We sell construction toys through toy shops and online, and our range has no large tracked model for the autumn season.
We need a tracked robot building-block kit with a claw on its right arm and a bucket on its left, which children build themselves and then play with.

1. Volume: 30,000 kits a year for at least three years.
2. Works cost: no more than €14 a kit, with tooling written off over those three years.
3. It rolls on its tracks, its upper body turns all the way round, and both arms can be posed.
4. Each hand carries 10 g. Every joint stays where it is set, also at full reach and with the robot standing across a 10 degree slope.
5. A loaded bucket can be raised and lowered steadily with one finger, and stays put when let go.
6. With the undercarriage held, a 10 N push at the shoulders must not pull the robot apart.
7. On display, facing forward, it fits a shelf space 250 mm long, 200 mm wide and 250 mm high. Built, it weighs no more than 400 g.
8. For children of 8 and over, indoors. They put it together and take it apart many times with bare hands. It must pass EN 71-1 and ASTM F963.
9. The box will say "over 250 pieces". Pieces must be useful in other builds, including tracks of other lengths.
10. It must fit the 8 mm pin-and-beam kits that our customers own: hole pitch and layer thickness 8 mm; round holes 4.9 mm with a recess 6.2 mm across and 0.8 mm deep at each end; cross axles 4.7 mm across with 1.8 mm arms.
11. The maker is a medium-sized toy works. It and its regular suppliers offer stamping, extrusion, plastics and rubber moulding, die casting, turning, wire forming, printing, small motors and electronics.

**Design reasoning**

## What 10 g and a 10 N push ask of the joints

The right arm is longest with upper arm, forearm and claw in line: 56 + 56 + 43 = 155 mm.

- **Right shoulder:** payload 0.098 N × 155 mm = 15 N mm. Forearm and claw, about 15 g centred 115 mm out, add 17. Total about 32 N mm.
- **Left shoulder:** also about 32 N mm by estimate.
- **Waist on the slope:** both shoulders lie in line with the waist axis, so it sees (32 + 32) × sin 10° = 11 N mm.
- **Tipping forward:** 64 N mm over a weight of 3.4 N moves the centre of mass 19 mm. The waist stands midway between axles 96 mm apart, so 48 mm is available.
- **Push:** the shoulders are 80 mm above the waist joint, so 10 N gives 800 N mm there.

## Choices that shape the robot

| Question | Chosen | Alternative, and why it loses |
|---|---|---|
| Power | Pushed and posed by hand | Two small gearmotors and three AA cells add about 125 g. 325 + 125 = 450 g, over the limit, and they would eat a large share of €14 |
| Body | Stacked beams and panels | A shell torso and cab replace 105 of 324 pieces. About 220 remain, under 250 |
| Tracks | Snap-together links | A rubber loop has one length only |
| Waist | 30 mm turntable | One hollow pin, 4.7 mm outside and 3.0 inside, has a section modulus of 8.5 mm³. 800 / 8.5 = 94 MPa, above acetal's yield of about 65 |
| Bucket lift | Worm and finger knob | A friction joint holds, but moves in jerks when a finger overcomes it |

## Friction that holds a pose

A pin has a 4.98 mm band in a 4.9 mm hole, so it is 0.08 mm tight. Slots turn its wall into two springs, which carry the band and the end lips. I expect about 70 N mm at a pin's end, to be measured. That is twice what either shoulder asks, but with bore and band each 0.02 mm off only about 35 is left, and acetal relaxes. The band must be wider.

The four claw beams are keyed on axle pins, whose round ends turn in the palm with an expected 40 N mm. A 10 g load on one tip asks 0.098 × 43 = 4 N mm.

Pivots that must swing freely get a smooth pin, with a 4.82 mm band, or a cross axle in a round hole. A strut and rocker follow the right arm behind the cab, and the strut ends the arm's upward travel.

## Turning the waist without losing the top

The base is a cup with two posts, pinned between four mast uprights. The top has a spigot in the cup and four fingers that hook under the rim.

- **Push:** 800 N mm over a lever of 25.6 mm is 31 N, shared by two fingers.
- **Hooks:** they slope 33°, so that the top comes off again. The push springs each of the two out with 15.5 × tan 33° = 10 N, or on a diagonal one of them with 800 / 45 × tan 33° = 12 N. Letting go takes 2.8 × 0.5 / 0.04 = 35 N with rigid roots, and I count on half of that, as the roots give.
- **Snapping on:** a finger 1.1 mm thick and 4.6 mm long springs 0.5 mm. Strain is 1.5 × 1.1 × 0.5 / 4.6² = 3.9%, so the top is acetal. Sprung often, it bears only some 3 to 4%, so the fingers must be longer.
- **Holding:** the fingers press 0.04 mm on the rim, about 2.8 N each with rigid roots. 4 × 2.8 N × 0.2 × 15 mm gives about 30 N mm. The roots give and acetal relaxes, so I count on half of that. Rim and fingers each 0.02 mm off in diameter halve it again, to 8, so the fingers need more grip.

Below, sloping legs brace the mast to the chassis frame.

## Raising the bucket with one finger

Worm and wheel must sit one hole pitch apart. At module 1, an eight-tooth wheel has a 4 mm pitch radius and the worm takes the other 4 mm.

The lead angle is atan(π / 8π) = 7°. The worm holds without a brake while friction exceeds 0.125 × cos 25° = 0.11. Dry PA6 on acetal gives about 0.1 to 0.2; if it slips, the shaft needs a friction bush.

The arm asks about 12 N mm at the crank. I size the drive for 50: 50 / 8 / 0.35 efficiency = 18 N mm, or 2.3 N on the knob's 7.7 mm radius. The knob turns 3.6 times from stop to stop.

The bucket pivots on the end of the boom. Two ties join it to a tilt link between friction pins, so the child can curl it by hand, and friction of at least 17 N mm at nominal fits has to hold the 9 it asks.

## Tracks that close at 26 links

The links have a 12.1 mm pitch and the sprockets ten teeth. The loop needs 2 × 96 + 10 × 12.1 = 313 mm, and 26 links give 314.6. The spare 1.6 mm hangs in the upper run, so no tensioner is needed; 25 links would not close.

The sprockets are keyed to headed cross axles, which run with 0.2 mm of play in the track beams' round holes.

## 9.7 million pieces a year from 47 moulds

324 pieces × 30,000 kits calls for injection moulding in steel tools with several cavities. Extruded and sawn axles were an option, but their ends need 0.6 mm lead-ins, which would be a second operation.

For the cost aim I keep to 47 shapes. Twelve are moulded in more than one colour, and one link shape makes 52 pieces.

| Pieces | Material | Process | What this asks of the shape |
|---|---|---|---|
| Beams, frames, panels, connectors, bushes, crank, sprockets, bucket, turntable base | ABS: stiff, low shrinkage | Injection moulding | Pockets between beam holes for even walls; draft both ways from the middle; slides for crossing holes |
| Pins, axles, track links, gear, knob, turntable top | Acetal: springs and slides | Injection moulding | Pins and axles parted along their length; cavities tuned on gauges |
| Worm | PA6, unlike its acetal wheel | Injection moulding | 0.4 mm end float, since PA6 swells |
| Lamps | Clear PC | Injection moulding | Smooth pin, as steady stress cracks PC |
| Hose | TPE | Injection moulding | Sliding plugs with a bead at each tip |

Nothing is bought in. There are no cables, and the hose is an ornament plugged into the left arm.

## Building it and taking it apart

1. Build the mast on the turntable base, snap it into the frame, and push two long axles through both.
2. Add legs, track beams and wheels. Chain two runs of links on the bench, carry the lower one round the sprockets and close with the upper.
3. Stack the waist beams, then add chest, spine, cab and arms.
4. Press the upper body down until the fingers snap, with about 60 N by estimate.

Pin lips are ramped both ways, so they pull out again. The turntable's hooks are ramped too: a flat one would have to be lifted by 0.5 mm against up to 35 N, too much for a nail. The child tilts the upper body until two fingers let go. With friction of 0.2 and roots that give, each takes 17.5 / tan (33° − 11°) = 43 N, which is 2 × 43 × 25.6 / 80 = 28 N at the shoulders, and twice that with rigid roots. The pair can also be left together and its pins pulled.

## Check against the brief

| Target | Verdict |
|---|---|
| 30,000 a year | Not shown: moulding suits it, but cavities and machine hours for 9.7 million pieces have to be worked out |
| €14 | Not costed. Hand power, 47 shapes and no bought parts serve it, but €14 × 90,000 / 47 is under €27,000 a mould, even before material and labour. It must be costed before moulds are ordered, and shapes dropped if it fails |
| Rolls, turns, poses | Met: closed tracks, a waist without stops, shoulders that swing over 140° |
| 10 g, pose holds | Missed at the loosest fits: waist 11 N mm against 8, bucket 9 against 8.5; shoulders 32, elbow 18 and boom 14 against 35 before acetal relaxes. To be tested with wider bands and more grip, which the model lacks yet |
| One-finger lift | Missed while the bucket tilts. To be tested: 2.3 N at the knob, whether the worm's friction stays above 0.11, and how far a full bucket rises before it spills |
| 10 N push | To be tested: 31 N on two fingers, and the pins of the uprights above and below them |
| 250 × 200 × 250 mm | Met: 218 × 179 × 224 mm, with the claw held out and open |
| 400 g | To be weighed: about 325 g estimated |
| Bare hands, EN 71-1, ASTM F963 | To be tested; the turntable is the hard one, with 28 to 55 N at the shoulders to tilt it off. The links' ears strain 1.5 × 1.1 × 0.6 / 4.5² = 4.9%, too much for many snaps, so they must be thinner, and the turntable's fingers longer |
| Over 250 pieces, reusable | Met: 324 that mate with 8 mm kits, and links for tracks of other lengths |
| Fits 8 mm kits | Partly missed: nominal sizes fit, except that the links' holes have a smaller recess at one end and none at the other. May they stay so? Their 2 mm shoe has no room for two full ones. Cavities to be proved on gauges, and the axle arms, 1.84 mm and not 1.8, in customers' kits |

Weak spots, all of them open:

- **The bucket cannot reach the floor.** The shoulder is 175 mm up, and the arm measures 32 + 16 + 48 + 63 = 159 mm even in a straight line. It digs from a heap or a box. Will that do? If not, the arm must gain over 16 mm.
- **The bucket tilts with the boom** as the worm lifts, so the child re-sets its curl by hand. That takes more than one finger, so the arm itself must keep the bucket's angle as it lifts; how it does so, and how the curl is still set, have to be worked out. This change is not in the model below yet, and its release waits for it.
- **The tracks have no brake.** Pointed down a slope, the robot rolls. May it? If not, a wheel on each side needs a brake.

design.py (build123d, millimetres) builds the pieces and their assembly, and ends with product, the parts list, where each made piece names the folder of its shop programs. Its other words: bodies: what moves as one, the first standing still; joins: how the copies of a body hold; joints: a tree, each at 0 in the pose drawn; stops: copies that meet at the end of a range; loops: pins that close a linkage; couples: gears, screws, belts and cables; rolls: how it runs on the floor; order: each copy with the way it comes from, and how far; show: about six seconds of the product at work; along: threaded on before the wire is fixed; bends: pressed aside as the other moves; yearly: how many are made in a year; spec: the ratings, loads, sizes and flows of such a product; drives: what moves each axis; tools: tool points with their payload. Part 1 of 2:

FILE: design.py
"""Tracked robot with claw and bucket, built from a pin-and-beam construction kit."""

import functools
import math
from collections import defaultdict

from build123d import *


# ---------------------------------------------------------------- sizes of the building system
# Holes, pins and axles mate with any 8 mm pin-and-beam kit (Technic standard).
# Each cavity is tuned on gauges: the grip of a cross hole to +-0.01; bores, bands, lips, teeth, the track's hinge and the turntable's rim to +-0.02.
# +-0.1 holds elsewhere.
P = 8  # hole pitch, and the thickness of one layer
WIDE, THICK, THIN = 7.4, 7.8, 3.9  # a beam across; along its holes; a thin beam
R = WIDE / 2
BORE, SEAT, RECESS, RECESS_DEEP = 4.9, 4.4, 6.2, 0.8
CROSS, CROSS_ARM, CROSS_CORNER = 4.8, 1.81, 0.3  # cross hole, at its narrowest
AXLE, AXLE_ARM, AXLE_CORNER = 4.7, 1.84, 0.4  # 0.2 of play in a bore; 0.03 tight in a cross hole, where it slides with about 15 N
END_PLAY = 0.1
HEAD, HEAD_HIGH = 6.5, 0.8
PIN, PIN_BORE, COLLAR, COLLAR_LONG = 4.7, 3.0, 6.0, 1.7
PIN_BAND, SMOOTH_BAND = 4.98, 4.82  # in a bore a friction pin is 0.08 tight, and a smooth pin has 0.08 of play
# Each lip is an arc smaller than the bore, set off to its side, so that all of it passes when its half has sprung in by 0.3 (strain under 3%).
LIP, LIP_R, LIP_LONG = 5.5, 2.43, 0.95  # in with about 20 N, out with 35
SLOT = 1.2  # makes two springs of a pin's wall, which carry its lips and its band
SLOT_DEEP, LIGHT_SLOT_DEEP, WINDOW = 6.0, 6.6, 5.8  # friction: about 70 N mm at a pin's end, 40 at an axle pin's and in a long pin's middle
POCKET = [(0, 0.5), (1.4, 2.6), (-1.4, 2.6)]  # between two holes, on each side
POCKET_WEB = 2.0
RELIEF, RELIEF_AT = (1.1, 5.2), 3.45  # slot beside a cross hole, which lets it grip
BEND = math.degrees(math.atan2(4, 3))  # of a claw beam
SIDES, HANDS = (1, -1), ("left", "right")  # the robot's own
DRAFT = 0.6
SLOPE = math.tan(math.radians(DRAFT))

# connectors
CHEEK, TUBE, TUBE_HIGH = 1.2, 6.7, 4.2  # side plates, and the two sprung halves of the tube between them
JOINER_HUB, JOINER_ARM = 3.8, 11.9
COLLAR_BUSH, BUSH_WAIST, BUSH_FLANGE = 5.4, 6.7, 1.2
LAMP, LAMP_HIGH, LAMP_STUD, LAMP_STUD_HIGH = 7.8, 3.2, 4.8, 1.7
LAMP_PIN_BORE = 2.7  # leaves the wall of 1.0 that PC needs to fill
FRAME_ACROSS, FRAME_ALONG = 3 * P, 2 * P  # from the middle of the chassis frame to its rails
BAND, BAND_GROOVE = 3.2, 1.2  # curved side of a quarter frame

# curved panel
PANEL_HALF, PANEL_SKIN, PANEL_RIB, PANEL_R = 43.9, 1.4, 1.0, 23.4
PANEL_LOW = (-P, -2 * P)  # its lower row of holes, from the upper row
PANEL_BOSS = 37.1  # where the end bosses begin
LIP_ROOM, LIP_ROOM_LONG = RECESS, 1.1  # behind its end holes and under holes; leaves 0.4 of the skin at one spot

# worm drive, module 1; contact ratio 1.15, also when the load has parted the shafts by their 0.2 of play
MODULE, PRESSURE_ANGLE = 1, 25
GEAR_TOOTH, WORM_TOOTH = 1.7, 1.25  # thickness at the pitch line
GEAR_TEETH, GEAR_TIP, GEAR_ROOT, GEAR_FACE, GEAR_RIB = 8, 4.9, 3.0, 4.6, 3.9  # the teeth run on to the hub's ends as ribs
WORM_PITCH_R, WORM_TIP, WORM_ROOT, WORM_END = 4, 4.9, 3.0, 3.3
WORM_LONG = 16  # with its bush it leaves 0.4 of end float between the connectors, 0.3 once the PA6 has swollen
LEAD = math.pi * MODULE  # a lead angle of 7 degrees, so the worm locks itself
KNOB_TEETH, KNOB_TIP, KNOB_ROOT, KNOB_FACE, KNOB_TOOTH = 14, 7.7, 5.8, 5.6, 1.7

# turntable of the waist
TABLE_R, TABLE_BORE, TABLE_FLOOR_R = 15, 13, 14.2  # outside and inside of the base's rim, and its floor
TABLE_HALF, TABLE_RIM, TABLE_RIB = 4.1, 2.2, 1.2  # half the height of the table, and of the rim
TABLE_POST, TABLE_SPIGOT, TABLE_HUB, GATE_NOTCH = 8.2, 2.4, 4, 0.4
FINGERS, FINGER_WIDE, FINGER_THICK, FINGER_BARB, BARB_LONG = 4, 8, 1.1, 0.5, 1.8  # on with about 60 N
FINGER_GRIP, FINGER_WINDOW = 0.04, 1.6  # the fingers press on the rim, which keeps the waist set with about 30 N mm

# track
LINKS, LINK_PITCH, TEETH = 26, 12.1, 10
PITCH_R = LINK_PITCH / 2 / math.sin(math.pi / TEETH)
SHOE_HALF, SHOE_THICK, SHOE_GAP, SHOE_POCKET = 18.6, 2.0, 1.0, 1.1
HINGE_Z, CHEEK_TOP = 3.8, 7.2
CHANNEL, KNUCKLE, EAR_IN, EAR_OUT, CHEEK_OUT = 2.9, 4.1, 4.2, 5.3, 5.9  # half widths, from the middle outward
BAR_R, KNUCKLE_R, EAR_R = 1.7, 2.4, 2.6
EAR_FREE = 4.5  # an ear springs over this length: 0.6 to go on, a strain under 5%
POST, POST_LONG, SOCKET, SOCKET_DEEP, SOCKET_LAND = 2.1, 0.7, 2.3, 0.9, 1.5  # a post is 0.6 in its socket, 0.5 with the link to one side
SHOE_EDGE, SHOE_RING, SHOE_RECESS = 1.1, 3.3, (5.6, 0.5)
RIM_R, RIM_WIDE, RIM_INNER, TOOTH_R, TOOTH_WIDE, SEAT_R = 15, 11.8, 12, 20, 5.4, 2.0
SPOKE_ANGLE, HUB_REACH = -15, 6.4

# bucket: z runs from its lip along the floor, y toward its back
BUCKET_HALF, BUCKET_WALL = 45, 1.5
BUCKET_BACK, BUCKET_R, BUCKET_RIM = (14.2, 30), 12.5, (31, 28.5)
RIBS, RIB_PITCH, RIB_WIDE, RIB_HIGH, RIB_END, RIB_LEAN = 8, 12, 4.6, 1.0, 37.5, 15
TOOTH_LONG, TOOTH_TIP = 7, 3.0
FLANGE, FLANGE_WIDE = 1.6, 4
LUG_IN, LUG_THICK, LUG_HOLE, LUG_ANGLE, LUG_FOOT_ANGLE = 12.1, 4.3, (35, 45), 136, 100

# hose
HOSE_CREST, HOSE_ROOT, HOSE_NECK, HOSE_BEAD = 7.2, 4.9, 3.0, 5.2  # the soft plugs slide in a pin hole, and their beads snap into its far recess
HOSE_R, HOSE_LEG, HOSE_RIB, HOSE_BEND_RIBS, HOSE_LEG_RIBS = 1.5 * P, 9, 3.0, 12, 3


def polar(length, angle, start=(0, 0)):
    return (start[0] + length * math.cos(math.radians(angle)), start[1] + length * math.sin(math.radians(angle)))


def heading(a, b):
    return math.degrees(math.atan2(b[1] - a[1], b[0] - a[0]))


def meet(a, from_a, b, from_b, side):
    """The point at these distances from a and b, to the left (1) or right (-1) of the line from a to b."""
    d = math.dist(a, b)
    return polar(from_a, heading(a, b) + side * math.degrees(math.acos((from_a**2 + d**2 - from_b**2) / (2 * from_a * d))), a)


def tangent(point, centre, radius, side):
    """Where a line from the point touches the circle."""
    return meet(point, math.sqrt(math.dist(point, centre) ** 2 - radius**2), centre, radius, side)


# ---------------------------------------------------------------- features that many pieces share
@functools.cache
def cross(span, arm, corner):
    with BuildSketch() as sketch:
        Circle(span / 2)
        with GridLocations(span + arm, span + arm, 2, 2):
            Rectangle(span, span, mode=Mode.SUBTRACT)
        fillet([v for v in sketch.vertices() if math.hypot(v.X, v.Y) > arm and abs(v.Y) > corner], corner)
    return sketch.sketch


@functools.cache
def round_hole(thick=THICK):
    """A pin hole along z with a recess at each end; its seat is straight, its mouths have draft."""
    floor = thick / 2 - RECESS_DEEP
    seat = min(floor, SEAT / 2)
    half = list(dict.fromkeys([(BORE / 2, seat), (BORE / 2 + (floor - seat) * 0.04, floor), (RECESS / 2, floor), (RECESS / 2 + 0.02, thick / 2 + 0.1), (0, thick / 2 + 0.1)]))
    with BuildPart() as tool:
        with BuildSketch(Plane.XZ):
            Polygon(*[(r, -z) for r, z in reversed(half)], *half, align=None)
        revolve(axis=Axis.Z)
    return tool.part


@functools.cache
def side_hole():
    """A pin hole that a side core forms: it enters at z = 0 and ends where the pin's lips catch."""
    deep = THICK - RECESS_DEEP
    with BuildPart() as tool:
        with BuildSketch(Plane.XZ):
            Polygon((0, 0.1), (0, -deep - 0.3), (BORE / 2 - 0.02, -deep - 0.3), (BORE / 2 + 0.05, -RECESS_DEEP), (RECESS / 2, -RECESS_DEEP), (RECESS / 2, 0.1), align=None)
        revolve(axis=Axis.Z)
    return tool.part


@functools.cache
def cross_hole(long=THICK, relief=False, both=True):
    """A cross hole along z, drafted from z = 0; the relief slot lies toward +x."""
    with BuildPart() as tool:
        with BuildSketch():
            add(cross(CROSS, CROSS_ARM, CROSS_CORNER))
            if relief:
                with Locations((RELIEF_AT / 2, 0)):
                    Rectangle(RELIEF_AT, CROSS_ARM)
                with Locations((RELIEF_AT, 0)):
                    Rectangle(*RELIEF)
        extrude(amount=long / (1 + both) + 0.05)
        draft(tool.faces().filter_by(Axis.Z, reverse=True), Plane.XY, -DRAFT)
        if both:
            mirror(about=Plane.XY)
    return tool.part


@functools.cache
def pockets(thick):
    """The four triangular pockets between two holes, which keep a beam's walls even."""
    with BuildPart() as tool:
        with BuildSketch(Plane.XY.offset(POCKET_WEB / 2)) as sketch:
            Polygon(*POCKET, align=None)
            fillet(sketch.vertices(), 0.3)
        extrude(amount=(thick - POCKET_WEB) / 2 + 0.05)
        draft(tool.faces().filter_by(Axis.Z, reverse=True), Plane.XY.offset(thick / 2), -DRAFT)
        mirror(about=Plane.XZ)
        mirror(about=Plane.XY)
    return tool.part


def drafted(outline, thick, angle=DRAFT):
    """A flat outline, thick along z, with draft both ways from its middle."""
    with BuildPart() as part:
        extrude(outline, amount=thick / 2)
        draft(part.faces().filter_by(Axis.Z, reverse=True), Plane.XY, angle)
        mirror(about=Plane.XY)
    return part.part


def bar_outline(*corners):
    with BuildSketch() as sketch:
        for a, b in zip(corners, corners[1:]):
            with Locations(Location(((a[0] + b[0]) / 2, (a[1] + b[1]) / 2), heading(a, b))):
                SlotCenterToCenter(math.dist(a, b), WIDE)
    return sketch.sketch


def row(count, angle=0, start=(0, 0)):
    return [polar(k * P, angle, start) for k in range(count)]


def beam(holes, corners, keys=(), thick=THICK, outline=None):
    """A perforated beam with its holes along z; keys are the numbers of its cross holes."""
    with BuildPart() as part:
        add(drafted(outline or bar_outline(*corners), thick))
        with Locations(*[hole for k, hole in enumerate(holes) if k not in keys]):
            add(round_hole(thick), mode=Mode.SUBTRACT)
        for k in keys:
            with Locations(Location(holes[k], heading(holes[k], holes[k - 1 if k else 1]))):
                add(cross_hole(thick, relief=True), mode=Mode.SUBTRACT)
        gaps = [(a, b) for k, (a, b) in enumerate(zip(holes, holes[1:])) if k not in keys and k + 1 not in keys]
        if gaps:
            with Locations(*[Location(((a[0] + b[0]) / 2, (a[1] + b[1]) / 2), heading(a, b)) for a, b in gaps]):
                add(pockets(thick), mode=Mode.SUBTRACT)
    return part.part


def straight_beam(count):
    return beam(row(count), [(0, 0), ((count - 1) * P, 0)])


def l_holes(long, short):
    """From the end of the long leg (+x) round the corner (the origin) to the end of the short leg (+y)."""
    return row(long)[::-1] + row(short, 90)[1:]


PRONG_HOLES = row(4) + row(4, BEND, (3 * P, 0))[1:]


# ---------------------------------------------------------------- beams
def make_beam_3():
    return straight_beam(3)


def make_beam_4():
    return straight_beam(4)


def make_beam_5():
    return straight_beam(5)


def make_beam_7():
    return straight_beam(7)


def make_beam_9():
    return straight_beam(9)


def make_beam_11():
    return straight_beam(11)


def make_beam_15():
    return straight_beam(15)


def make_ring():
    with BuildSketch() as outline:
        Circle(R)
    return beam([(0, 0)], [], outline=outline.sketch)


def make_thin_beam():
    return beam(row(3), [(0, 0), (2 * P, 0)], keys=(0, 2), thick=THIN)


def make_large_l_beam():
    return beam(l_holes(5, 3), [(4 * P, 0), (0, 0), (0, 2 * P)])


def make_small_l_beam():
    return beam(l_holes(4, 2), [(3 * P, 0), (0, 0), (0, P)], keys=(0,))


def make_claw_beam():
    return beam(PRONG_HOLES, PRONG_HOLES[::3], keys=(0, 6))


def make_quarter_frame():
    """A thin L whose ends are joined by a grooved quarter ellipse."""
    long, short = 4 * P + R, 2 * P + R
    legs = bar_outline((4 * P, 0), (0, 0), (0, 2 * P))
    with BuildSketch() as outline:
        Ellipse(long, short)
        Ellipse(long - BAND, short - BAND, mode=Mode.SUBTRACT)
        Rectangle(long + 1, short + 1, align=Align.MIN, mode=Mode.INTERSECT)
        add(legs)
    land = (BAND - BAND_GROOVE) / 2
    with BuildSketch() as groove:
        Ellipse(long - land, short - land)
        Ellipse(long - BAND + land, short - BAND + land, mode=Mode.SUBTRACT)
        with Locations((R + land, R + land)):
            Rectangle(long, short, align=Align.MIN, mode=Mode.INTERSECT)
    with BuildPart() as part:
        extrude(outline.sketch, amount=THIN / 2, both=True)
        for side in SIDES:
            extrude(Pos(0, 0, side * THIN / 2) * groove.sketch, amount=RECESS_DEEP, both=True, mode=Mode.SUBTRACT)
        with Locations(*row(4)[1:], (0, P)):
            add(round_hole(THIN), mode=Mode.SUBTRACT)
        with Locations(Location((4 * P, 0), 180), Location((0, 2 * P), -90), Location((0, 0), 0)):
            add(cross_hole(THIN, relief=True), mode=Mode.SUBTRACT)
        with Locations((1.5 * P, 0), (2.5 * P, 0)):
            add(pockets(THIN), mode=Mode.SUBTRACT)
    return part.part


def frame_side_mouths(side):
    return [Plane((side * (FRAME_ACROSS + THICK / 2), y, 0), z_dir=(side, 0, 0)) for y in (-P, 0, P)]


def frame_end_mouths(side):
    return [Plane((x, side * (FRAME_ALONG + THICK / 2), 0), z_dir=(0, side, 0)) for x in (-P, P)]


def make_frame():
    """Open frame of 7 by 5 holes."""
    with BuildSketch() as outline:
        RectangleRounded(2 * FRAME_ACROSS + THICK, 2 * FRAME_ALONG + THICK, R)
        Rectangle(2 * FRAME_ACROSS - THICK, 2 * FRAME_ALONG - THICK, mode=Mode.SUBTRACT)
        with GridLocations(2 * FRAME_ACROSS - THICK, P, 2, 3):  # grooves for the lips of the pins
            Rectangle(2 * RECESS_DEEP, RECESS, mode=Mode.SUBTRACT)
        with GridLocations(2 * P, 2 * FRAME_ALONG - THICK, 2, 2):
            Rectangle(RECESS, 2 * RECESS_DEEP, mode=Mode.SUBTRACT)
    with BuildPart() as part:
        add(drafted(outline.sketch, THICK))
        with Locations(*[(x * P, y) for x in (-3, -2, 0, 2, 3) for y in (-FRAME_ALONG, FRAME_ALONG)]):
            add(round_hole(), mode=Mode.SUBTRACT)
        for side in SIDES:
            with Locations(*frame_side_mouths(side), *frame_end_mouths(side)):
                add(side_hole(), mode=Mode.SUBTRACT)
    return part.part


# ---------------------------------------------------------------- curved panel
PANEL_CENTRE = (PANEL_LOW[0] - THICK / 2 + PANEL_R, PANEL_LOW[1])


def panel_slab(section, x0, x1):
    """A section of the panel from x0 to x1; its ends lean toward the hollow side."""
    near, far = -13, 5
    lean = [0 if abs(x) == PANEL_HALF else (far - near) * SLOPE for x in (x0, x1)]
    with BuildPart() as part:
        extrude(Plane.YZ * section, amount=PANEL_HALF + 1, both=True)
        with BuildSketch():
            Polygon((x0 - lean[0], near), (x1 + lean[1], near), (x1, far), (x0, far), align=None)
        extrude(amount=4 * P, both=True, mode=Mode.INTERSECT)
    return part.part


def panel_end_mouths(side):
    return [Plane((side * PANEL_HALF, y, z), z_dir=(side, 0, 0)) for y, z in ((0, 0), PANEL_LOW)]


def panel_under_mouths():
    return [Plane((k * P, PANEL_LOW[0], PANEL_LOW[1] - THICK / 2), z_dir=(0, 0, -1)) for k in (-4, -2, 0, 2, 4)]


def lip_room():
    """The room in which a pin's lips spring out, behind a side hole that enters at z = 0; it is open toward +x, where the mould's core leaves."""
    middle, half, lean = RECESS_DEEP - THICK - LIP_ROOM_LONG / 2, LIP_ROOM / 2, P / 2 * SLOPE
    with BuildPart() as tool:
        with BuildSketch():
            with BuildLine():
                ThreePointArc((0, half), (-half, 0), (0, -half))
                Polyline((0, -half), (P / 2, -half - lean), (P / 2, half + lean), (0, half))
            make_face()
        extrude(amount=-2 * P)
        with BuildSketch(Plane.XZ):
            with Locations((0, middle)):
                Trapezoid(LIP_ROOM_LONG + 2 * lean, P, 90 - DRAFT, rotation=90)
        extrude(amount=P, both=True, mode=Mode.INTERSECT)
    return tool.part


def make_panel():
    """Curved panel, 11 holes long, along x: upper holes at y = z = 0, the convex side toward -y."""
    low_y, low_z = PANEL_LOW
    inner, under, room = low_y + THICK / 2, low_z - THICK / 2, lip_room()
    crest = polar(2 * PANEL_R, heading(PANEL_CENTRE, (0, 0)), PANEL_CENTRE)
    with BuildSketch() as sector:
        with Locations(PANEL_CENTRE):
            Circle(PANEL_R)
        Polygon(PANEL_CENTRE, crest, (-2 * PANEL_R, low_z), align=None, mode=Mode.INTERSECT)
    with BuildSketch() as skin:
        add(sector.sketch)
        with Locations(PANEL_CENTRE):
            Circle(PANEL_R - PANEL_SKIN, mode=Mode.SUBTRACT)
    with BuildSketch() as lip:
        Circle(R - 0.05)
        Polygon((0, R), (-R, R), (-R, 2), (0, 2.3), align=None, mode=Mode.INTERSECT)
    with BuildSketch() as backing:
        add(sector.sketch)
        Polygon((-2.7, -4.9), (-2.7, 0), (-12, 0), (-12, -5.2), align=None, mode=Mode.INTERSECT)
    with BuildSketch() as bosses:
        add(sector.sketch)
        Polygon((0, -R + 0.1), (0, R), (-12, R), (-12, -R - 0.2), align=None, mode=Mode.INTERSECT)
        Circle(R - 0.05)
        with Locations(PANEL_LOW):
            Circle(THICK / 2 - 0.05)
        Polygon(PANEL_LOW, (low_y, low_z + R), (low_y - 3, low_z + R + 0.1), (low_y - 3, low_z), align=None)
    with BuildSketch() as end_wall:
        add(sector.sketch)
        with Locations((inner - 0.2, 0)):
            Rectangle(4 * P, 6 * P, align=(Align.MAX, Align.CENTER), mode=Mode.INTERSECT)
    with BuildSketch() as low_row:
        Polygon((low_y - THICK / 2, under), (inner, under), (inner, under + THICK), (low_y - 3, under + THICK + 0.1), (low_y - THICK / 2, low_z), align=None)
        fillet(low_row.vertices().group_by(Axis.Y)[0].sort_by(Axis.X)[0], 1.0)
    with BuildPart() as part:
        add(panel_slab(skin.sketch, -PANEL_HALF, PANEL_HALF))
        add(panel_slab(lip.sketch, -2 * P + 2, 2 * P - 2))
        add(panel_slab(low_row.sketch, -PANEL_BOSS - 0.5, PANEL_BOSS + 0.5))
        for x in (-2.5 * P, 0, 2.5 * P):
            add(panel_slab(end_wall.sketch, x - PANEL_RIB / 2, x + PANEL_RIB / 2))
        for side in SIDES:
            add(panel_slab(lip.sketch, *sorted((side * (4 * P + 1), side * (PANEL_BOSS + 1)))))
            add(panel_slab(backing.sketch, *sorted((side * 10.2, side * (PANEL_BOSS + 1)))))
            add(panel_slab(bosses.sketch, *sorted((side * PANEL_BOSS, side * PANEL_HALF))))
            add(panel_slab(end_wall.sketch, *sorted((side * (PANEL_HALF - PANEL_SKIN), side * PANEL_HALF))))
            with BuildSketch(Plane.XZ.offset(THICK / 2)):  # the flat on which the lamps sit
                Polygon(*[(side * x, z) for x, z in ((11.4, -4), (36.4, -4), (35.4, 5), (12.6, 5))][::side], align=None)
            extrude(amount=P, taper=-1, mode=Mode.SUBTRACT)
            with Locations(Plane((side * 3 * P, 0, 0), x_dir=(1, 0, 0), z_dir=(0, 1, 0))):
                add(drafted(bar_outline((-P, 0), (P, 0)), THICK))
                with Locations((-P, 0), (0, 0), (P, 0)):
                    add(round_hole(), mode=Mode.SUBTRACT)
                with Locations((-P / 2, 0), (P / 2, 0)):
                    add(pockets(THICK), mode=Mode.SUBTRACT)
            with Locations(*panel_end_mouths(side)):
                add(side_hole(), mode=Mode.SUBTRACT)
            with BuildSketch(Plane.YZ.offset(side * PANEL_HALF)):
                Polygon((-4.1, -2.6), (-4.4, -0.4), (-6.4, -2.6), align=None)
            extrude(amount=2.9, both=True, mode=Mode.SUBTRACT)
        with Locations(*[Plane((x * P, low_y, low_z), z_dir=(0, 1, 0)) for x in (-3, -1, 1, 3)]):
            add(round_hole(), mode=Mode.SUBTRACT)
        with Locations(*panel_under_mouths()):
            add(side_hole(), mode=Mode.SUBTRACT)
        mouths = [*panel_end_mouths(1), *panel_end_mouths(-1), *panel_under_mouths()]
        with Locations(*[Plane(mouth.origin, x_dir=(0, 1, 0), z_dir=mouth.z_dir) for mouth in mouths]):
            add(room, mode=Mode.SUBTRACT)
    return part.part


# ---------------------------------------------------------------- pins and axles
def pin_side(layers, band):
    """Outline (radius, z) of one side of a pin, from its collar to its tip."""
    bands = [(d / 2, k * P + z) for k in range(layers) for d, z in ((PIN, 1.5), (band, 2.0), (band, 5.8), (PIN, 6.4))]
    return [(COLLAR / 2, COLLAR_LONG / 2), (PIN / 2, COLLAR_LONG / 2), *bands, (PIN / 2, layers * P - END_PLAY), (0, layers * P - END_PLAY)]


@functools.cache
def lips():
    """The two lips of a pin's tip, which lies at z = 0; they are ramped both ways, so that the kit comes apart again."""
    shift = LIP / 2 - LIP_R
    with BuildPart() as lip:
        with BuildSketch(Plane.XZ):
            Polygon((0, -LIP_LONG), (LIP_R - 0.5, -LIP_LONG), (LIP_R, -0.55), (LIP_R, -0.5), (LIP_R - 0.35, 0), (0, 0), align=None)
        revolve(axis=Axis.Z)
    with BuildPart() as part:
        with Locations((shift, 0, 0)):
            add(lip.part)
        split(bisect_by=Plane.YZ.offset(SLOT / 2))
        mirror(about=Plane.YZ)
    return part.part


def pin(above, band=PIN_BAND, slot_deep=SLOT_DEEP):
    """Pin along z, its collar at z = 0, for one layer below it and so many above."""
    low, high = END_PLAY - P, above * P - END_PLAY
    waist = PIN_BORE / 2 - (high - low) / 2 * SLOPE
    with BuildPart() as part:
        with BuildSketch(Plane.XZ):
            Polygon(*[(r, -z) for r, z in reversed(pin_side(1, band))], *pin_side(above, band), align=None)
        revolve(axis=Axis.Z)
        with Locations(Location((0, 0, low), (180, 0, 0)), (0, 0, high)):
            add(lips())
        with BuildSketch(Plane.XZ):
            Polygon((0, low), (PIN_BORE / 2, low), (waist, (low + high) / 2), (PIN_BORE / 2, high), (0, high), align=None)
        revolve(axis=Axis.Z, mode=Mode.SUBTRACT)
        with Locations((0, 0, -P), (0, 0, above * P)):
            Box(SLOT, P, 2 * slot_deep, mode=Mode.SUBTRACT)
        if above > 1:
            with Locations((0, 0, P / 2)):
                Box(SLOT, P, WINDOW, mode=Mode.SUBTRACT)
    return part.part


def half_pin(band=PIN_BAND, bore=PIN_BORE):
    """One side of a light pin, standing on z = 0, with a blind bore."""
    tip = P - END_PLAY
    with BuildPart() as part:
        with BuildSketch(Plane.XZ):
            Polygon((0, -COLLAR_LONG / 2), (COLLAR / 2, -COLLAR_LONG / 2), *pin_side(1, band), align=None)
        revolve(axis=Axis.Z)
        with Locations((0, 0, tip)):
            add(lips())
        with BuildSketch(Plane.XZ):
            Polygon((0, 0.4), (bore / 2 - P * SLOPE, 0.4), (bore / 2, tip), (0, tip), align=None)
        revolve(axis=Axis.Z, mode=Mode.SUBTRACT)
        with Locations((0, 0, P)):
            Box(SLOT, P, 2 * LIGHT_SLOT_DEEP, mode=Mode.SUBTRACT)
    return part.part


def make_pin():
    return pin(1)


def make_long_pin():
    return pin(2)


def make_smooth_pin():
    """For the pivots that must swing freely; the lips keep it in at both ends."""
    return pin(1, SMOOTH_BAND, LIGHT_SLOT_DEEP)


def shaft(low, high, rounded=(True, True)):
    """Cross section from z = low to high, with lead-ins at its free ends."""
    lead = [0.6 * r for r in rounded]
    out = AXLE / 2 + 0.1
    with BuildPart() as part:
        with BuildSketch(Plane.XZ):
            Polygon(*dict.fromkeys([(0, low), (out - lead[0], low), (out, low + lead[0]), (out, high - lead[1]), (out - lead[1], high), (0, high)]), align=None)
        revolve(axis=Axis.Z)
        extrude(Plane.XY.offset(low) * cross(AXLE, AXLE_ARM, AXLE_CORNER), amount=high - low, mode=Mode.INTERSECT)
    return part.part


def make_axle_pin():
    """Cross axle below z = 0, friction pin above; the collar lies in the round hole's recess."""
    with BuildPart() as part:
        add(half_pin())
        split(bisect_by=Plane.XY.offset(-0.05))
        add(shaft(-P + END_PLAY, 0, (True, False)))
    return part.part


def make_eye_pin():
    """A head with a cross hole along y, and a friction pin along z."""
    with BuildSketch() as outline:
        Circle(R)
        Rectangle(WIDE, THICK / 2, align=(Align.CENTER, Align.MIN))
    with BuildPart() as part:
        with Locations((0, 0, P / 2)):
            add(half_pin())
        with Locations(Plane.XZ):
            add(drafted(outline.sketch, THICK))
            add(cross_hole(), mode=Mode.SUBTRACT)
    return part.part


def axle(layers):
    return shaft(-layers * P / 2 + END_PLAY, layers * P / 2 - END_PLAY)


def make_axle_2():
    return axle(2)


def make_axle_3():
    return axle(3)


def make_axle_4():
    return axle(4)


def make_axle_5():
    return axle(5)


def make_axle_6():
    return axle(6)


def make_axle_8():
    return axle(8)


def headed_axle(layers):
    """The head stands on z = 0, and the shaft points to -z."""
    with BuildPart() as part:
        Cylinder(HEAD / 2, HEAD_HIGH + 0.1, align=(Align.CENTER, Align.CENTER, Align.MIN))
        chamfer(part.edges().sort_by(Axis.Z)[-1], 0.2)
        add(shaft(-layers * P + END_PLAY, 0, (True, False)))
    return part.part


def make_headed_axle_4():
    return headed_axle(4)


def make_headed_axle_8():
    return headed_axle(8)


# ---------------------------------------------------------------- bushes and connectors
def make_bush():
    end = THICK / 2
    half = [(BUSH_WAIST / 2, end - BUSH_FLANGE - 0.3), (R, end - BUSH_FLANGE), (R, end - 0.2), (R - 0.2, end), (0, end)]
    with BuildPart() as part:
        with BuildSketch(Plane.XZ):
            Polygon(*[(r, -z) for r, z in reversed(half)], *half, align=None)
        revolve(axis=Axis.Z)
        with Locations((0, 0, end)), PolarLocations(5.6, 4, 45):  # scallops in one flange
            Cylinder(2.4, 2 * BUSH_FLANGE + 0.8, mode=Mode.SUBTRACT)
        add(cross_hole(), mode=Mode.SUBTRACT)
        Box(SLOT, P, THICK - 2 * BUSH_FLANGE - 1, mode=Mode.SUBTRACT)  # slots in the waist, which let it spring on the axle
    return part.part


def plain_bush(long):
    with BuildPart() as part:
        Cylinder(R, long)
        chamfer(part.edges().filter_by(GeomType.CIRCLE), 0.3)
        add(cross_hole(long), mode=Mode.SUBTRACT)
    return part.part


def make_half_bush():
    return plain_bush(THIN)


def make_collar():
    return plain_bush(COLLAR_BUSH)


def connector(ends):
    """A pin hole along z at the origin, and a cross hole along y one pitch away toward each of the ends."""
    with BuildSketch() as plan:
        Circle(R)
        with Locations(*[(end * P, side * (R - CHEEK / 2)) for end in ends for side in SIDES]):
            Rectangle(2 * P, CHEEK)
    with BuildPart() as part:
        add(drafted(plan.sketch, P + 1))
        with BuildSketch(Plane.XZ):
            with Locations((sum(ends) * P / 2 - (len(ends) == 1) * P / 2, 0)):
                SlotCenterToCenter(2 * P, THICK)
        extrude(amount=P, both=True, mode=Mode.INTERSECT)
        for end in ends:
            with BuildSketch(Plane.XZ):
                with Locations((end * P, 0)):
                    Circle(TUBE / 2)
                    Rectangle(P, TUBE_HIGH, mode=Mode.INTERSECT)
            extrude(amount=R - CHEEK / 2, both=True)
            with Locations(Plane((end * P, 0, 0), x_dir=(1, 0, 0), z_dir=(0, 1, 0))):
                add(cross_hole(), mode=Mode.SUBTRACT)
        add(round_hole(), mode=Mode.SUBTRACT)
    return part.part


def make_connector():
    return connector((1,))


def make_bridge():
    """One seats the mast on the chassis frame, and one keeps its two long axles in."""
    return connector((1, -1))


def joiner(angles):
    """A pin hole along z, with eight-sided arms that take axles."""
    with BuildSketch() as hub:
        Circle(JOINER_HUB)
    with BuildPart() as part:
        add(drafted(hub.sketch, THICK))
        for angle in angles:
            arm = Plane((0, 0, 0), x_dir=(0, 0, 1), z_dir=(*polar(1, angle), 0))
            with BuildSketch(arm):
                RegularPolygon(R - 0.1, 8, major_radius=False, rotation=22.5)
            extrude(amount=JOINER_ARM)
            with Locations(arm.offset(P / 2 - 0.05)):
                add(cross_hole(P, both=False), mode=Mode.SUBTRACT)
        add(round_hole(), mode=Mode.SUBTRACT)
    return part.part


def make_straight_joiner():
    return joiner((0, 180))


def make_corner_joiner():
    return joiner((0, 90))


def make_sill():
    """Two layers wide on an axle along y, with two cross holes along z for the levers."""
    half = P - END_PLAY
    with BuildSketch() as plan:
        with Locations((P / 2 - 0.5, 0)):
            Rectangle(2 * P + 0.4, 2 * half)
        fillet(plan.vertices().group_by(Axis.X)[-1], R)
    with BuildPart() as part:
        add(drafted(plan.sketch, P + 1))
        with BuildSketch(Plane.XZ):
            with Locations((P, 0)):
                SlotCenterToCenter(2 * P, THICK)
        extrude(amount=2 * P, both=True, mode=Mode.INTERSECT)
        with Locations(Plane.XZ):
            add(cross_hole(2 * P), mode=Mode.SUBTRACT)
        with Locations((P, P / 2), (P, -P / 2)):
            add(cross_hole(), mode=Mode.SUBTRACT)
        with Locations(*[(P / 2 + 0.1, 0, z) for z in (THICK / 2, -THICK / 2)]):  # evens out the walls
            Box(1.2, 2 * half - 3, THICK - POCKET_WEB, mode=Mode.SUBTRACT)
    return part.part


def make_crank():
    """A hub with a cross hole, and a pin hole two pitches away."""
    with BuildSketch() as outline:
        Circle(R)
        with Locations((P, 0)):
            Rectangle(2 * P, WIDE - 2 * CHEEK)
        with Locations((1.5 * P + 1, 0)):
            SlotCenterToCenter(P - 2, WIDE)
    with BuildPart() as part:
        add(drafted(outline.sketch, THICK))
        add(cross_hole(), mode=Mode.SUBTRACT)
        with Locations((2 * P, 0)):
            add(round_hole(), mode=Mode.SUBTRACT)
        for side in SIDES:
            with BuildSketch(Plane.XY.offset(side * THICK / 2)):
                with Locations((P - 0.2, 0)):
                    RectangleRounded(P, WIDE - 2 * CHEEK - 2.2, 0.5)
            extrude(amount=(THICK - POCKET_WEB) / 2, both=True, mode=Mode.SUBTRACT)
    return part.part


def make_lamp():
    """A round lens with a hollow stud. PC cracks under steady stress, so below z = 0 it snaps in by a smooth pin."""
    top = LAMP_HIGH + LAMP_STUD_HIGH
    lens = [(0, 0), (LAMP / 2, 0), (LAMP / 2, LAMP_HIGH - 0.3), (LAMP / 2 - 0.3, LAMP_HIGH)]
    stud = [(LAMP_STUD / 2, LAMP_HIGH), (LAMP_STUD / 2, top), (1.35, top), (1.3, LAMP_HIGH - 0.6), (0, LAMP_HIGH - 0.6)]
    with BuildPart() as part:
        with Locations(Rotation(180, 0, 0)):
            add(half_pin(SMOOTH_BAND, LAMP_PIN_BORE))
        with BuildSketch(Plane.XZ):
            Polygon(*lens, *stud, align=None)
        revolve(axis=Axis.Z)
    return part.part


# ---------------------------------------------------------------- worm drive
def involute_teeth(teeth, tip, root, tooth):
    """Side view of a spur wheel."""
    pitch_r = teeth * MODULE / 2
    base = pitch_r * math.cos(math.radians(PRESSURE_ANGLE))

    def involute(radius):
        roll = math.acos(min(base / radius, 1))
        return math.tan(roll) - roll

    flank = [(r, math.degrees(tooth / 2 / pitch_r + involute(pitch_r) - involute(r))) for r in (base, (base + tip) / 2, tip)]
    with BuildSketch() as outline:
        with BuildLine():
            for k in range(teeth):
                middle, foot = 360 * k / teeth, flank[0][1]
                for side in (-1, 1):
                    Line(polar(root, middle + side * foot), polar(base, middle + side * foot))
                    ThreePointArc(*[polar(r, middle + side * a) for r, a in flank])
                Line(polar(tip, middle - flank[-1][1]), polar(tip, middle + flank[-1][1]))
                ThreePointArc(polar(root, middle + foot), polar(root, middle + 180 / teeth), polar(root, middle + 360 / teeth - foot))
        make_face()
    return outline.sketch


def make_gear():
    """The worm wheel."""
    teeth = involute_teeth(GEAR_TEETH, GEAR_TIP, GEAR_ROOT, GEAR_TOOTH)
    with BuildPart() as part:
        extrude(teeth, amount=THICK / 2, both=True)
        with BuildSketch(Plane.XY.offset(GEAR_FACE / 2), Plane.XY.offset(-GEAR_FACE / 2 - P)):
            Circle(GEAR_TIP + 1)
            Circle(GEAR_RIB, mode=Mode.SUBTRACT)
        extrude(amount=P, mode=Mode.SUBTRACT)
        add(cross_hole(), mode=Mode.SUBTRACT)
    return part.part


def make_knob():
    """A spur gear that serves as the hand wheel of the worm."""
    teeth = involute_teeth(KNOB_TEETH, KNOB_TIP, KNOB_ROOT, KNOB_TOOTH)
    with BuildSketch() as hub:
        Circle(R)
    with BuildPart() as part:
        extrude(teeth, amount=KNOB_FACE / 2, both=True)
        add(drafted(hub.sketch, THICK))
        add(cross_hole(), mode=Mode.SUBTRACT)
        with BuildSketch(*[Plane.XY.offset(z) for z in (KNOB_FACE / 2, -KNOB_FACE / 2)]):  # evens out the walls
            Circle(KNOB_ROOT - 1)
            Circle(R + 0.05, mode=Mode.SUBTRACT)
        extrude(amount=(KNOB_FACE - POCKET_WEB) / 2, both=True, mode=Mode.SUBTRACT)
    return part.part


def make_worm():
    """Single start, right-handed; at z = 0 its groove lies toward +x."""
    rise = math.tan(math.radians(PRESSURE_ANGLE))
    half = [(r, (LEAD - WORM_TOOTH) / 2 + (r - WORM_PITCH_R) * rise) for r in (WORM_ROOT, WORM_TIP + 0.1)]
    with BuildPart() as turn:
        with BuildLine():
            Helix(LEAD, LEAD, WORM_PITCH_R)
        with BuildSketch(Plane.XZ):
            Polygon(*[(r, -z) for r, z in half], *reversed(half), align=None)
        sweep(is_frenet=True)
    with BuildPart() as part:
        Cylinder(WORM_TIP, WORM_LONG, rotation=(0, 0, 45))
        chamfer(part.edges().filter_by(GeomType.CIRCLE), WORM_TIP - WORM_END)  # the thread runs out, and leaves a thrust face
        for k in range(-3, 3):
            with Locations((0, 0, k * LEAD)):
                add(turn.part, mode=Mode.SUBTRACT)
        add(cross_hole(WORM_LONG), mode=Mode.SUBTRACT)
    return part.part


# ---------------------------------------------------------------- turntable
def table_holes(side):
    """Pin holes along y in the two posts above (1) or below (-1) the table."""
    return [(x, 0, side * k * P) for x in (-P, P) for k in (1, 2)]


def table_posts(side):
    with BuildPart() as part:
        with BuildSketch(Plane.XY.offset(side * TABLE_HALF)):
            with Locations((-P, 0), (P, 0)):
                Rectangle(TABLE_POST, THICK + END_PLAY)
        extrude(amount=side * (2 * P + R - TABLE_HALF), taper=DRAFT)
        with Locations(*[Plane(at, z_dir=(0, 1, 0)) for at in table_holes(side)]):
            add(round_hole(), mode=Mode.SUBTRACT)
        with Locations(*[Plane((x, 0, side * 1.5 * P), x_dir=(0, 0, 1), z_dir=(0, 1, 0)) for x in (-P, P)]):
            add(pockets(THICK), mode=Mode.SUBTRACT)
    return part.part


def make_turntable_base():
    """A ribbed cup on two posts, which are pinned between the uprights of the mast."""
    lean, rib_top = 2 * TABLE_RIM * SLOPE, TABLE_RIM - TABLE_SPIGOT - 0.2
    floor = [(BORE / 2 + 0.1, -TABLE_RIM), (BORE / 2 + 0.1, -TABLE_HALF), (TABLE_FLOOR_R, -TABLE_HALF), (TABLE_FLOOR_R, -TABLE_RIM)]
    rim = [(TABLE_R, -TABLE_RIM), (TABLE_R, -TABLE_RIM / 2), (TABLE_R - lean, TABLE_RIM - 0.6), (TABLE_R - 0.4, TABLE_RIM), (TABLE_BORE + lean, TABLE_RIM), (TABLE_BORE, -TABLE_RIM)]
    with BuildPart() as part:
        with BuildSketch(Plane.XZ):
            Polygon(*floor, *rim, align=None)
        revolve(axis=Axis.Z)
        with BuildSketch(Plane.XY.offset(-TABLE_RIM)):
            with Locations((-P, 0), (P, 0)):
                Rectangle(TABLE_RIB, 2 * TABLE_R)
            Rectangle(2 * TABLE_R, TABLE_RIB)
            Circle(TABLE_BORE + 0.5, mode=Mode.INTERSECT)
            Circle(R + 0.5, mode=Mode.SUBTRACT)
        extrude(amount=rib_top + TABLE_RIM, taper=2 * DRAFT)
        with Locations((TABLE_R, 0, 0)):  # the gate lies in this notch, clear of the fingers
            Box(2 * GATE_NOTCH, 3, 2 * TABLE_RIM, mode=Mode.SUBTRACT)
        add(table_posts(-1))
    return part.part


def finger_rooms():
    """The width of each finger, with its draft."""
    with BuildPart() as part:
        with BuildSketch(Plane.XY.offset(TABLE_HALF)):
            with PolarLocations(TABLE_R, FINGERS, 180 / FINGERS):
                Rectangle(P, FINGER_WIDE)
        extrude(amount=-2 * TABLE_HALF - 1, taper=DRAFT)
    return part.part


def make_turntable_top():
    """A disc with two posts for the spine. Its spigot runs in the base's cup, and its fingers hook under the rim, ramped so that it tilts off again."""
    under, catch, grip = TABLE_RIM + END_PLAY, -TABLE_RIM - END_PLAY, TABLE_R - FINGER_GRIP
    root, spigot = TABLE_R + END_PLAY, TABLE_BORE - END_PLAY
    outer, tip = root + FINGER_THICK, catch - BARB_LONG
    disc = [(0, TABLE_HALF), (0, TABLE_HALF - TABLE_HUB), (R, TABLE_HALF - TABLE_HUB), (R, under), (spigot - TABLE_RIB, under), (spigot - TABLE_RIB, under - TABLE_SPIGOT)]
    disc += [(spigot - 0.3, under - TABLE_SPIGOT), (spigot, under - TABLE_SPIGOT + 0.5), (spigot, under), (outer, under), (outer, TABLE_HALF)]
    hook = [(root, under), (grip, catch), (TABLE_R - FINGER_BARB, catch - 0.3), (TABLE_R + 0.1, tip), (outer - 0.15, tip), (outer, under)]
    with BuildPart() as fingers:
        with BuildSketch(Plane.XZ):
            Polygon(*hook, align=None)
        revolve(axis=Axis.Z)
        add(finger_rooms(), mode=Mode.INTERSECT)
    with BuildPart() as windows:  # the mould reaches the barbs through them
        with BuildSketch(Plane.XY.offset(under)):
            Circle(root)
            Circle(root - FINGER_WINDOW, mode=Mode.SUBTRACT)
        extrude(amount=TABLE_HALF - under)
        add(finger_rooms(), mode=Mode.INTERSECT)
    with BuildPart() as part:
        with BuildSketch(Plane.XZ):
            Polygon(*disc, align=None)
        revolve(axis=Axis.Z)
        add(windows.part, mode=Mode.SUBTRACT)
        add(fingers.part)
        with Locations((0, 0, TABLE_HALF - TABLE_HUB / 2)):
            add(cross_hole(TABLE_HUB), mode=Mode.SUBTRACT)
        add(table_posts(1))
    return part.part


# ---------------------------------------------------------------- track
def link_wall(profile, inner, outer):
    """A pair of upright walls of a link with this side view, drafted above the hinge."""
    lean = (CHEEK_TOP + 1 - HINGE_Z) * SLOPE
    with BuildPart() as part:
        extrude(Plane.YZ * profile, amount=outer + 1, both=True)
        with BuildSketch(Plane.XZ):
            Polygon((inner, 0), (outer, 0), (outer, HINGE_Z), (outer - lean, CHEEK_TOP + 1), (inner + lean, CHEEK_TOP + 1), (inner, HINGE_Z), align=None)
            mirror(about=Plane.YZ)
        extrude(amount=2 * LINK_PITCH, both=True, mode=Mode.INTERSECT)
    return part.part


def socket_ramps():
    """Round each socket, all but toward its own link, a ramp spreads the next link's ears, from whichever side they come."""
    foot = KNUCKLE - POST_LONG + 0.05
    with BuildPart() as part:
        with BuildSketch(Plane((0, LINK_PITCH, HINGE_Z), x_dir=(1, 0, 0), z_dir=(0, 1, -1))):
            Polygon((KNUCKLE, SOCKET_LAND), (foot, KNUCKLE_R), (foot, 1.5 * KNUCKLE_R), (KNUCKLE + 1, 1.5 * KNUCKLE_R), (KNUCKLE + 1, SOCKET_LAND), align=None)
        revolve(axis=Axis((0, LINK_PITCH, HINGE_Z), (1, 0, 0)), revolution_arc=270)
        mirror(about=Plane.YZ)
    return part.part


def make_track_link():
    """Ribbed shoe on z = 0. The posts of its ears (y = 0) snap into the sockets of the next link's bar (y = pitch)."""
    middle, long = LINK_PITCH / 2, LINK_PITCH - SHOE_GAP
    front, back = EAR_R + 0.4, LINK_PITCH - EAR_R - 0.6
    wing_in, ramps = CHEEK_OUT + 0.2, socket_ramps()
    with BuildSketch() as ear:
        with Locations((0, HINGE_Z)):
            Circle(EAR_R)
        Polygon((0, SHOE_THICK), (EAR_FREE + 0.5, SHOE_THICK), (EAR_FREE + 0.5, CHEEK_TOP), (front, CHEEK_TOP), (0, HINGE_Z + EAR_R), align=None)
    with BuildSketch() as cheek:
        Polygon((EAR_FREE, SHOE_POCKET), (back, SHOE_POCKET), (back - 0.1, CHEEK_TOP), (EAR_FREE + 0.1, CHEEK_TOP), align=None)
    with BuildSketch() as knuckle:
        with Locations((LINK_PITCH, HINGE_Z)):
            Circle(KNUCKLE_R)
        Polygon((back - 0.5, HINGE_Z - KNUCKLE_R), (LINK_PITCH, HINGE_Z - KNUCKLE_R), (LINK_PITCH, HINGE_Z + KNUCKLE_R), (LINK_PITCH - KNUCKLE_R, HINGE_Z + KNUCKLE_R), (back, CHEEK_TOP), (back - 0.5, CHEEK_TOP), align=None)
    with BuildPart() as part:
        with BuildSketch(Plane.XZ.offset(-middle)):  # the tread of a wing, bevelled at its end
            Polygon((wing_in, 0), (SHOE_HALF - 1.4, 0), (SHOE_HALF, SHOE_POCKET), (wing_in, SHOE_POCKET), align=None)
        extrude(amount=long / 2 - SHOE_EDGE, both=True)
        with BuildSketch():
            with Locations((P + 4.2, middle - 2.05), (P + 4.2, middle + 2.05)):
                Rectangle(8.2, 3.3)
        extrude(amount=SHOE_POCKET, mode=Mode.SUBTRACT)
        with Locations((wing_in, middle, SHOE_POCKET)):
            Box(SHOE_HALF - wing_in, long, SHOE_THICK - SHOE_POCKET, align=(Align.MIN, Align.CENTER, Align.MIN))
        with Locations((P, middle)):
            Cylinder(SHOE_RING, SHOE_THICK, align=(Align.CENTER, Align.CENTER, Align.MIN))
        mirror(about=Plane.YZ)
        with BuildSketch(Plane.YZ):  # the plate between the wings, and its ridges
            Polygon((front, 0), (front + 0.9, 0), (front + 1.1, SHOE_POCKET), (back - 0.9, SHOE_POCKET), (back - 0.7, 0), (back + 0.2, 0), (back + 0.2, SHOE_THICK), (front, SHOE_THICK), align=None)
        extrude(amount=wing_in + 0.1, both=True)
        with BuildSketch():  # windows that free the ears from the shoe
            with Locations(*[(side * (KNUCKLE - 0.2 + wing_in) / 2, EAR_FREE / 2) for side in SIDES]):
                Rectangle(wing_in - KNUCKLE + 0.2, EAR_FREE)
            with Locations((P, middle), (-P, middle)):
                Circle(SHOE_RING, mode=Mode.SUBTRACT)
        extrude(amount=SHOE_THICK, mode=Mode.SUBTRACT)
        with BuildSketch(Plane.YZ):  # the tongue that rises to the bar
            Polygon((back, 0), (back + 0.9, 0), (LINK_PITCH + 0.9, HINGE_Z - 1.4), (LINK_PITCH, HINGE_Z), (back + 0.6, SHOE_THICK), (back, SHOE_THICK), align=None)
            with Locations((LINK_PITCH, HINGE_Z)):
                Circle(BAR_R)
        extrude(amount=KNUCKLE - POST_LONG, both=True)
        add(link_wall(ear.sketch, EAR_IN, EAR_OUT))
        add(link_wall(cheek.sketch, CHANNEL, CHEEK_OUT))
        add(link_wall(knuckle.sketch, CHANNEL, KNUCKLE))
        add(ramps, mode=Mode.SUBTRACT)
        for side in SIDES:
            with Locations(Plane((side * EAR_IN, 0, HINGE_Z), z_dir=(side, 0, 0))):
                Cylinder(POST / 2, 2 * POST_LONG)
            with Locations(Plane((side * KNUCKLE, LINK_PITCH, HINGE_Z), z_dir=(side, 0, 0))):
                Cylinder(SOCKET / 2, 2 * SOCKET_DEEP, mode=Mode.SUBTRACT)
            with Locations((side * P, middle, 0)):
                Cylinder(BORE / 2, SHOE_THICK, align=(Align.CENTER, Align.CENTER, Align.MIN), mode=Mode.SUBTRACT)
                Cylinder(SHOE_RECESS[0] / 2, 2 * SHOE_RECESS[1], mode=Mode.SUBTRACT)
            with Locations((side * P, middle, SHOE_THICK)):
                Cone(BORE / 2, BORE / 2 + CHEEK_TOP * SLOPE, CHEEK_TOP, align=(Align.CENTER, Align.CENTER, Align.MIN), mode=Mode.SUBTRACT)
    return part.part


def tooth_ring(inset):
    """Side view of the sprocket's teeth, drawn in by so much."""
    seat = SEAT_R + inset
    with BuildSketch() as teeth:
        Circle(TOOTH_R - inset)
        Circle(RIM_R - 1 + 1.05 * inset, mode=Mode.SUBTRACT)
        with PolarLocations(PITCH_R, TEETH):
            Circle(seat, mode=Mode.SUBTRACT)
            Polygon((-0.6 * seat, -0.8 * seat), (1, -seat - 1.5), (1, seat + 1.5), (-0.6 * seat, 0.8 * seat), align=None, mode=Mode.SUBTRACT)
    return teeth.sketch


def make_sprocket():
    """Dished rim with ten seats for the links' bars, on three spokes with pin holes; +z is the outer side."""
    edge = RIM_WIDE / 2
    half = [(RIM_R - 0.1, edge), (RIM_R - 1.1, edge), (RIM_INNER + 0.9, 2.9), (RIM_INNER, 2.9)]
    with BuildSketch() as spokes:
        Circle(R)
        with PolarLocations(P, 3, SPOKE_ANGLE):
            Circle(R)
            Rectangle(P + 1, 2.4)
    with BuildPart() as part:
        with BuildSketch(Plane.XZ):
            Polygon((RIM_R, 0), *half, (RIM_INNER - 0.05, 0), *[(r, -z) for r, z in reversed(half)], align=None)
        revolve(axis=Axis.Z)
        extrude(tooth_ring(0), amount=TOOTH_WIDE / 2, both=True)
        with Locations((0, 0, TOOTH_WIDE / 2), (0, 0, -TOOTH_WIDE / 2)):  # the teeth are cored out
            add(drafted(tooth_ring(1), TOOTH_WIDE - POCKET_WEB, 1.5), mode=Mode.SUBTRACT)
        add(drafted(spokes.sketch, THICK, 1))
        with Locations((0, 0, 0.1 - THICK / 2)):  # the hub reaches to the track beam
            Cone(R - 0.2, R - 0.1, HUB_REACH + 0.1 - THICK / 2, align=(Align.CENTER, Align.CENTER, Align.MAX))
        add(cross_hole(2 * HUB_REACH), mode=Mode.SUBTRACT)
        with PolarLocations(P, 3, SPOKE_ANGLE):
            add(round_hole(), mode=Mode.SUBTRACT)
    return part.part


# ---------------------------------------------------------------- bucket
FLOOR_END = tangent((0, 0), BUCKET_BACK, BUCKET_R, 1)
FLOOR_ANGLE, RIM_ANGLE = heading((0, 0), FLOOR_END), heading((0, 0), BUCKET_RIM)
LUG_HOLES = (LUG_HOLE, polar(2 * P, LUG_ANGLE, LUG_HOLE))

def bucket_section(grow):
    """Side view of floor, round back and rear wall, grown by so much, and run on past the rim."""
    back_end = tangent(BUCKET_RIM, BUCKET_BACK, BUCKET_R, -1)
    a, b = [polar(BUCKET_R + grow, heading(BUCKET_BACK, end), BUCKET_BACK) for end in (FLOOR_END, back_end)]
    with BuildSketch() as section:
        with BuildLine():
            ThreePointArc(a, polar(BUCKET_R + grow, 100, BUCKET_BACK), b)
            Polyline(b, polar(30, heading(back_end, BUCKET_RIM), b), polar(-40, FLOOR_ANGLE, a), a)
        make_face()
    return section.sketch


def bucket_width(half):
    """All that lies between the side walls, which lean in by a degree."""
    with BuildPart() as part:
        with BuildSketch(Plane.XZ.offset(P)):
            with Locations((0, -20)):
                Trapezoid(2 * half + 0.7, 80, 89, align=(Align.CENTER, Align.MIN))
        extrude(amount=-80)
    return part.part


def lug_mouths(side):
    return [Plane((side * (LUG_IN - 0.2), *hole), x_dir=(0, 1, 0), z_dir=(side, 0, 0)) for hole in LUG_HOLES]


def lug_hole():
    return cross_hole(LUG_THICK + 0.4, both=False)


def make_bucket():
    """Open toward -z. Eight ribs on its floor end in teeth; two lugs on its rear wall take the axles."""
    rim = Plane((0, 0, 0), x_dir=(1, 0, 0), z_dir=(0, *polar(1, RIM_ANGLE + 90)))
    floor = Plane((0, 0, 0), x_dir=(-1, 0, 0), z_dir=(0, *polar(1, FLOOR_ANGLE + 90)))
    with BuildPart() as room:
        extrude(Plane.YZ * bucket_section(-BUCKET_WALL), amount=BUCKET_HALF, both=True)
        add(bucket_width(BUCKET_HALF - BUCKET_WALL), mode=Mode.INTERSECT)
    with BuildPart() as flanges:
        extrude(Plane.YZ * bucket_section(0), amount=BUCKET_HALF + P, both=True)
        add(bucket_width(BUCKET_HALF + FLANGE), mode=Mode.INTERSECT)
        split(bisect_by=rim.offset(FLANGE_WIDE), keep=Keep.BOTTOM)
    with BuildPart() as rib:
        with BuildSketch(floor.offset(RIB_HIGH)):
            with Locations((0, -RIB_END / 2 + P / 2)):
                SlotOverall(RIB_END + P, RIB_WIDE - 0.7, rotation=90)
        extrude(amount=-5, taper=-RIB_LEAN)
        extrude(Plane.YZ * bucket_section(RIB_HIGH - 0.01), amount=P, both=True, mode=Mode.INTERSECT)
    with BuildPart() as tooth:  # it tapers from the lip only
        out, lip = [size / math.sin(math.radians(FLOOR_ANGLE - RIM_ANGLE)) for size in (RIB_HIGH, BUCKET_WALL)]
        with BuildSketch(rim):
            Polygon((-RIB_WIDE / 2, lip - 0.1), (-RIB_WIDE / 2 + 0.4, 0.1 - out), (RIB_WIDE / 2 - 0.4, 0.1 - out), (RIB_WIDE / 2, lip - 0.1), align=None)
        with BuildSketch(Plane.XY.offset(-TOOTH_LONG)):
            Polygon((-TOOTH_TIP / 2, 0.5), (-TOOTH_TIP / 2 + 0.2, -0.7), (TOOTH_TIP / 2 - 0.2, -0.7), (TOOTH_TIP / 2, 0.5), align=None)
        loft(ruled=True)
    with BuildSketch() as lug:
        low, top = LUG_HOLES
        with Locations(low, top):
            Circle(R)
        side, foot = LUG_ANGLE - 90, polar(BUCKET_R - 1, LUG_FOOT_ANGLE, BUCKET_BACK)
        Polygon(BUCKET_RIM, tangent(BUCKET_RIM, low, R, -1), low, polar(R, side, low), polar(R, side, top), top, tangent(foot, top, R, 1), foot, BUCKET_BACK, align=None)
    with BuildPart() as lugs:
        extrude(Plane.YZ * lug.sketch, amount=BUCKET_HALF, both=True)
        with BuildSketch(Plane.XZ.offset(-50)):
            with Locations(*[(side * (LUG_IN + LUG_THICK / 2), BUCKET_RIM[1] - P) for side in SIDES]):
                Trapezoid(LUG_THICK + 0.3, 6 * P, 90 - DRAFT, align=(Align.CENTER, Align.MIN))
        extrude(amount=50, mode=Mode.INTERSECT)
    with BuildPart() as part:
        extrude(Plane.YZ * bucket_section(0), amount=BUCKET_HALF + 1, both=True)
        with GridLocations(RIB_PITCH, 0, RIBS, 1):
            add(rib.part)
        add(bucket_width(BUCKET_HALF), mode=Mode.INTERSECT)
        add(flanges.part)
        add(lugs.part)
        add(room.part, mode=Mode.SUBTRACT)
        split(bisect_by=rim)
        with GridLocations(RIB_PITCH, 0, RIBS, 1):
            add(tooth.part)
        with Locations(*lug_mouths(1), *lug_mouths(-1)):
            add(lug_hole(), mode=Mode.SUBTRACT)
    return part.part


def make_hose():
    """A soft ribbed dummy hose, bent about z. Its legs point to -x, the one at -y a layer longer."""
    tips = {1: -HOSE_LEG - P, -1: -HOSE_LEG - 2 * P}
    with BuildPart() as rib:
        with BuildSketch():
            with BuildLine():
                ThreePointArc((-1.1, HOSE_ROOT / 2 + 0.5), (0, HOSE_CREST / 2), (1.1, HOSE_ROOT / 2 + 0.5))
                Polyline((1.1, HOSE_ROOT / 2 + 0.5), (1.15, 0), (-1.15, 0), (-1.1, HOSE_ROOT / 2 + 0.5))
            make_face()
        revolve(axis=Axis.X)
    with BuildPart() as part:
        with BuildSketch(Plane.YZ):
            with Locations((-HOSE_R, 0)):
                Circle(HOSE_ROOT / 2)
        revolve(axis=Axis.Z, revolution_arc=180)
        for side, tip in tips.items():
            neck = [(tip + P, HOSE_NECK / 2), (-HOSE_LEG + 0.5, HOSE_NECK / 2), (-HOSE_LEG + 1, HOSE_ROOT / 2)]
            plug = [(tip + 0.2, 0), (tip + 0.2, PIN / 2), (tip + 0.6, HOSE_BEAD / 2), (tip + 1, PIN / 2), (tip + P - 1, PIN / 2)]
            with BuildSketch():
                Polygon(*[(x, side * HOSE_R + r) for x, r in (*plug, *neck, (0, HOSE_ROOT / 2), (0, 0))][::-1], align=None)
            revolve(axis=Axis((0, side * HOSE_R, 0), (1, 0, 0)))
            with Locations(*[(-(k + 0.5) * HOSE_RIB, side * HOSE_R, 0) for k in range(HOSE_LEG_RIBS)]):
                add(rib.part)
        step = 180 / HOSE_BEND_RIBS
        with Locations(*[Location(polar(HOSE_R, -90 + (k + 0.5) * step), (k + 0.5) * step) for k in range(HOSE_BEND_RIBS)]):
            add(rib.part)
    return part.part


# ---------------------------------------------------------------- where each kind of piece grips or is gripped
def pair(x, *rest):
    return [(side * x, *rest) for side in SIDES]


# Along z, the stretch of a piece that is a round pin, and the stretch that is a cross axle.
SHANKS = {"pin": (-P, P), "long_pin": (-P, 2 * P), "smooth_pin": (-P, P), "axle_pin": (0, P), "eye_pin": (P / 2, 1.5 * P), "lamp": (-P, 0)}
SHAFTS = {"axle_pin": (-P, 0), **{f"axle_{n}": (-n * P / 2, n * P / 2) for n in (2, 3, 4, 5, 6, 8)}, **{f"headed_axle_{n}": (-n * P, 0) for n in (4, 8)}}
ROUND_HOLES = {
    **{f"beam_{n}": row(n) for n in (3, 4, 5, 7, 9, 11, 15)},
    **dict.fromkeys(("ring", "connector", "bridge", "straight_joiner", "corner_joiner"), [(0, 0)]),
    "large_l_beam": l_holes(5, 3), "small_l_beam": l_holes(4, 2)[1:], "quarter_frame": l_holes(4, 2), "crank": [(2 * P, 0)],
    "turntable_base": table_holes(-1), "turntable_top": table_holes(1),
    "frame": [(0, 2 * P), *pair(2 * P, 2 * P), *pair(3 * P, P), *pair(3 * P, -P)],
    "panel": [*[(k * P, *PANEL_LOW) for k in range(-4, 5)], *[(k * P, 0) for k in (-5, -4, -2, 2, 4, 5)]],
}
CROSS_HOLES = {
    **dict.fromkeys(("bush", "half_bush", "collar", "gear", "knob", "worm", "sprocket", "crank", "eye_pin", "claw_beam"), [(0, 0)]),
    "small_l_beam": [(3 * P, 0)], "thin_beam": row(3)[::2], "quarter_frame": [(4 * P, 0), (0, 0), (0, 2 * P)],
    "connector": [(P, 0)], "bridge": pair(P, 0), "straight_joiner": pair(P, 0), "corner_joiner": [(P, 0), (0, P)],
    "turntable_top": [(0, 0, TABLE_HALF - TABLE_HUB / 2)], "sill": [(0, 0), (P, P / 2), (P, -P / 2)], "bucket": [at for hole in LUG_HOLES for at in pair(LUG_IN + 2, *hole)],
}


def folder(name):
    return "track_link" if name == "Track link" else name.lower().split(" ", 1)[1].replace(" ", "_")


# ---------------------------------------------------------------- the pose
X, Y, Z = Vector(1, 0, 0), Vector(0, 1, 0), Vector(0, 0, 1)
AXLE_Z = PITCH_R + HINGE_Z
WHEELBASE, TRACK_X, WAIST_Y = 12 * P, 5.5 * P + END_PLAY + HUB_REACH, 6 * P
TABLE_Z, CHEST_UP, WAIST_ANGLE = 9 * P, 19 * P, 33.5
# Angles in a side view run from +y (the back) toward +z.
ARM_ANGLE, FOREARM_ANGLE, UPPER_PRONG, LOWER_PRONG = 20, -15, 79, 239
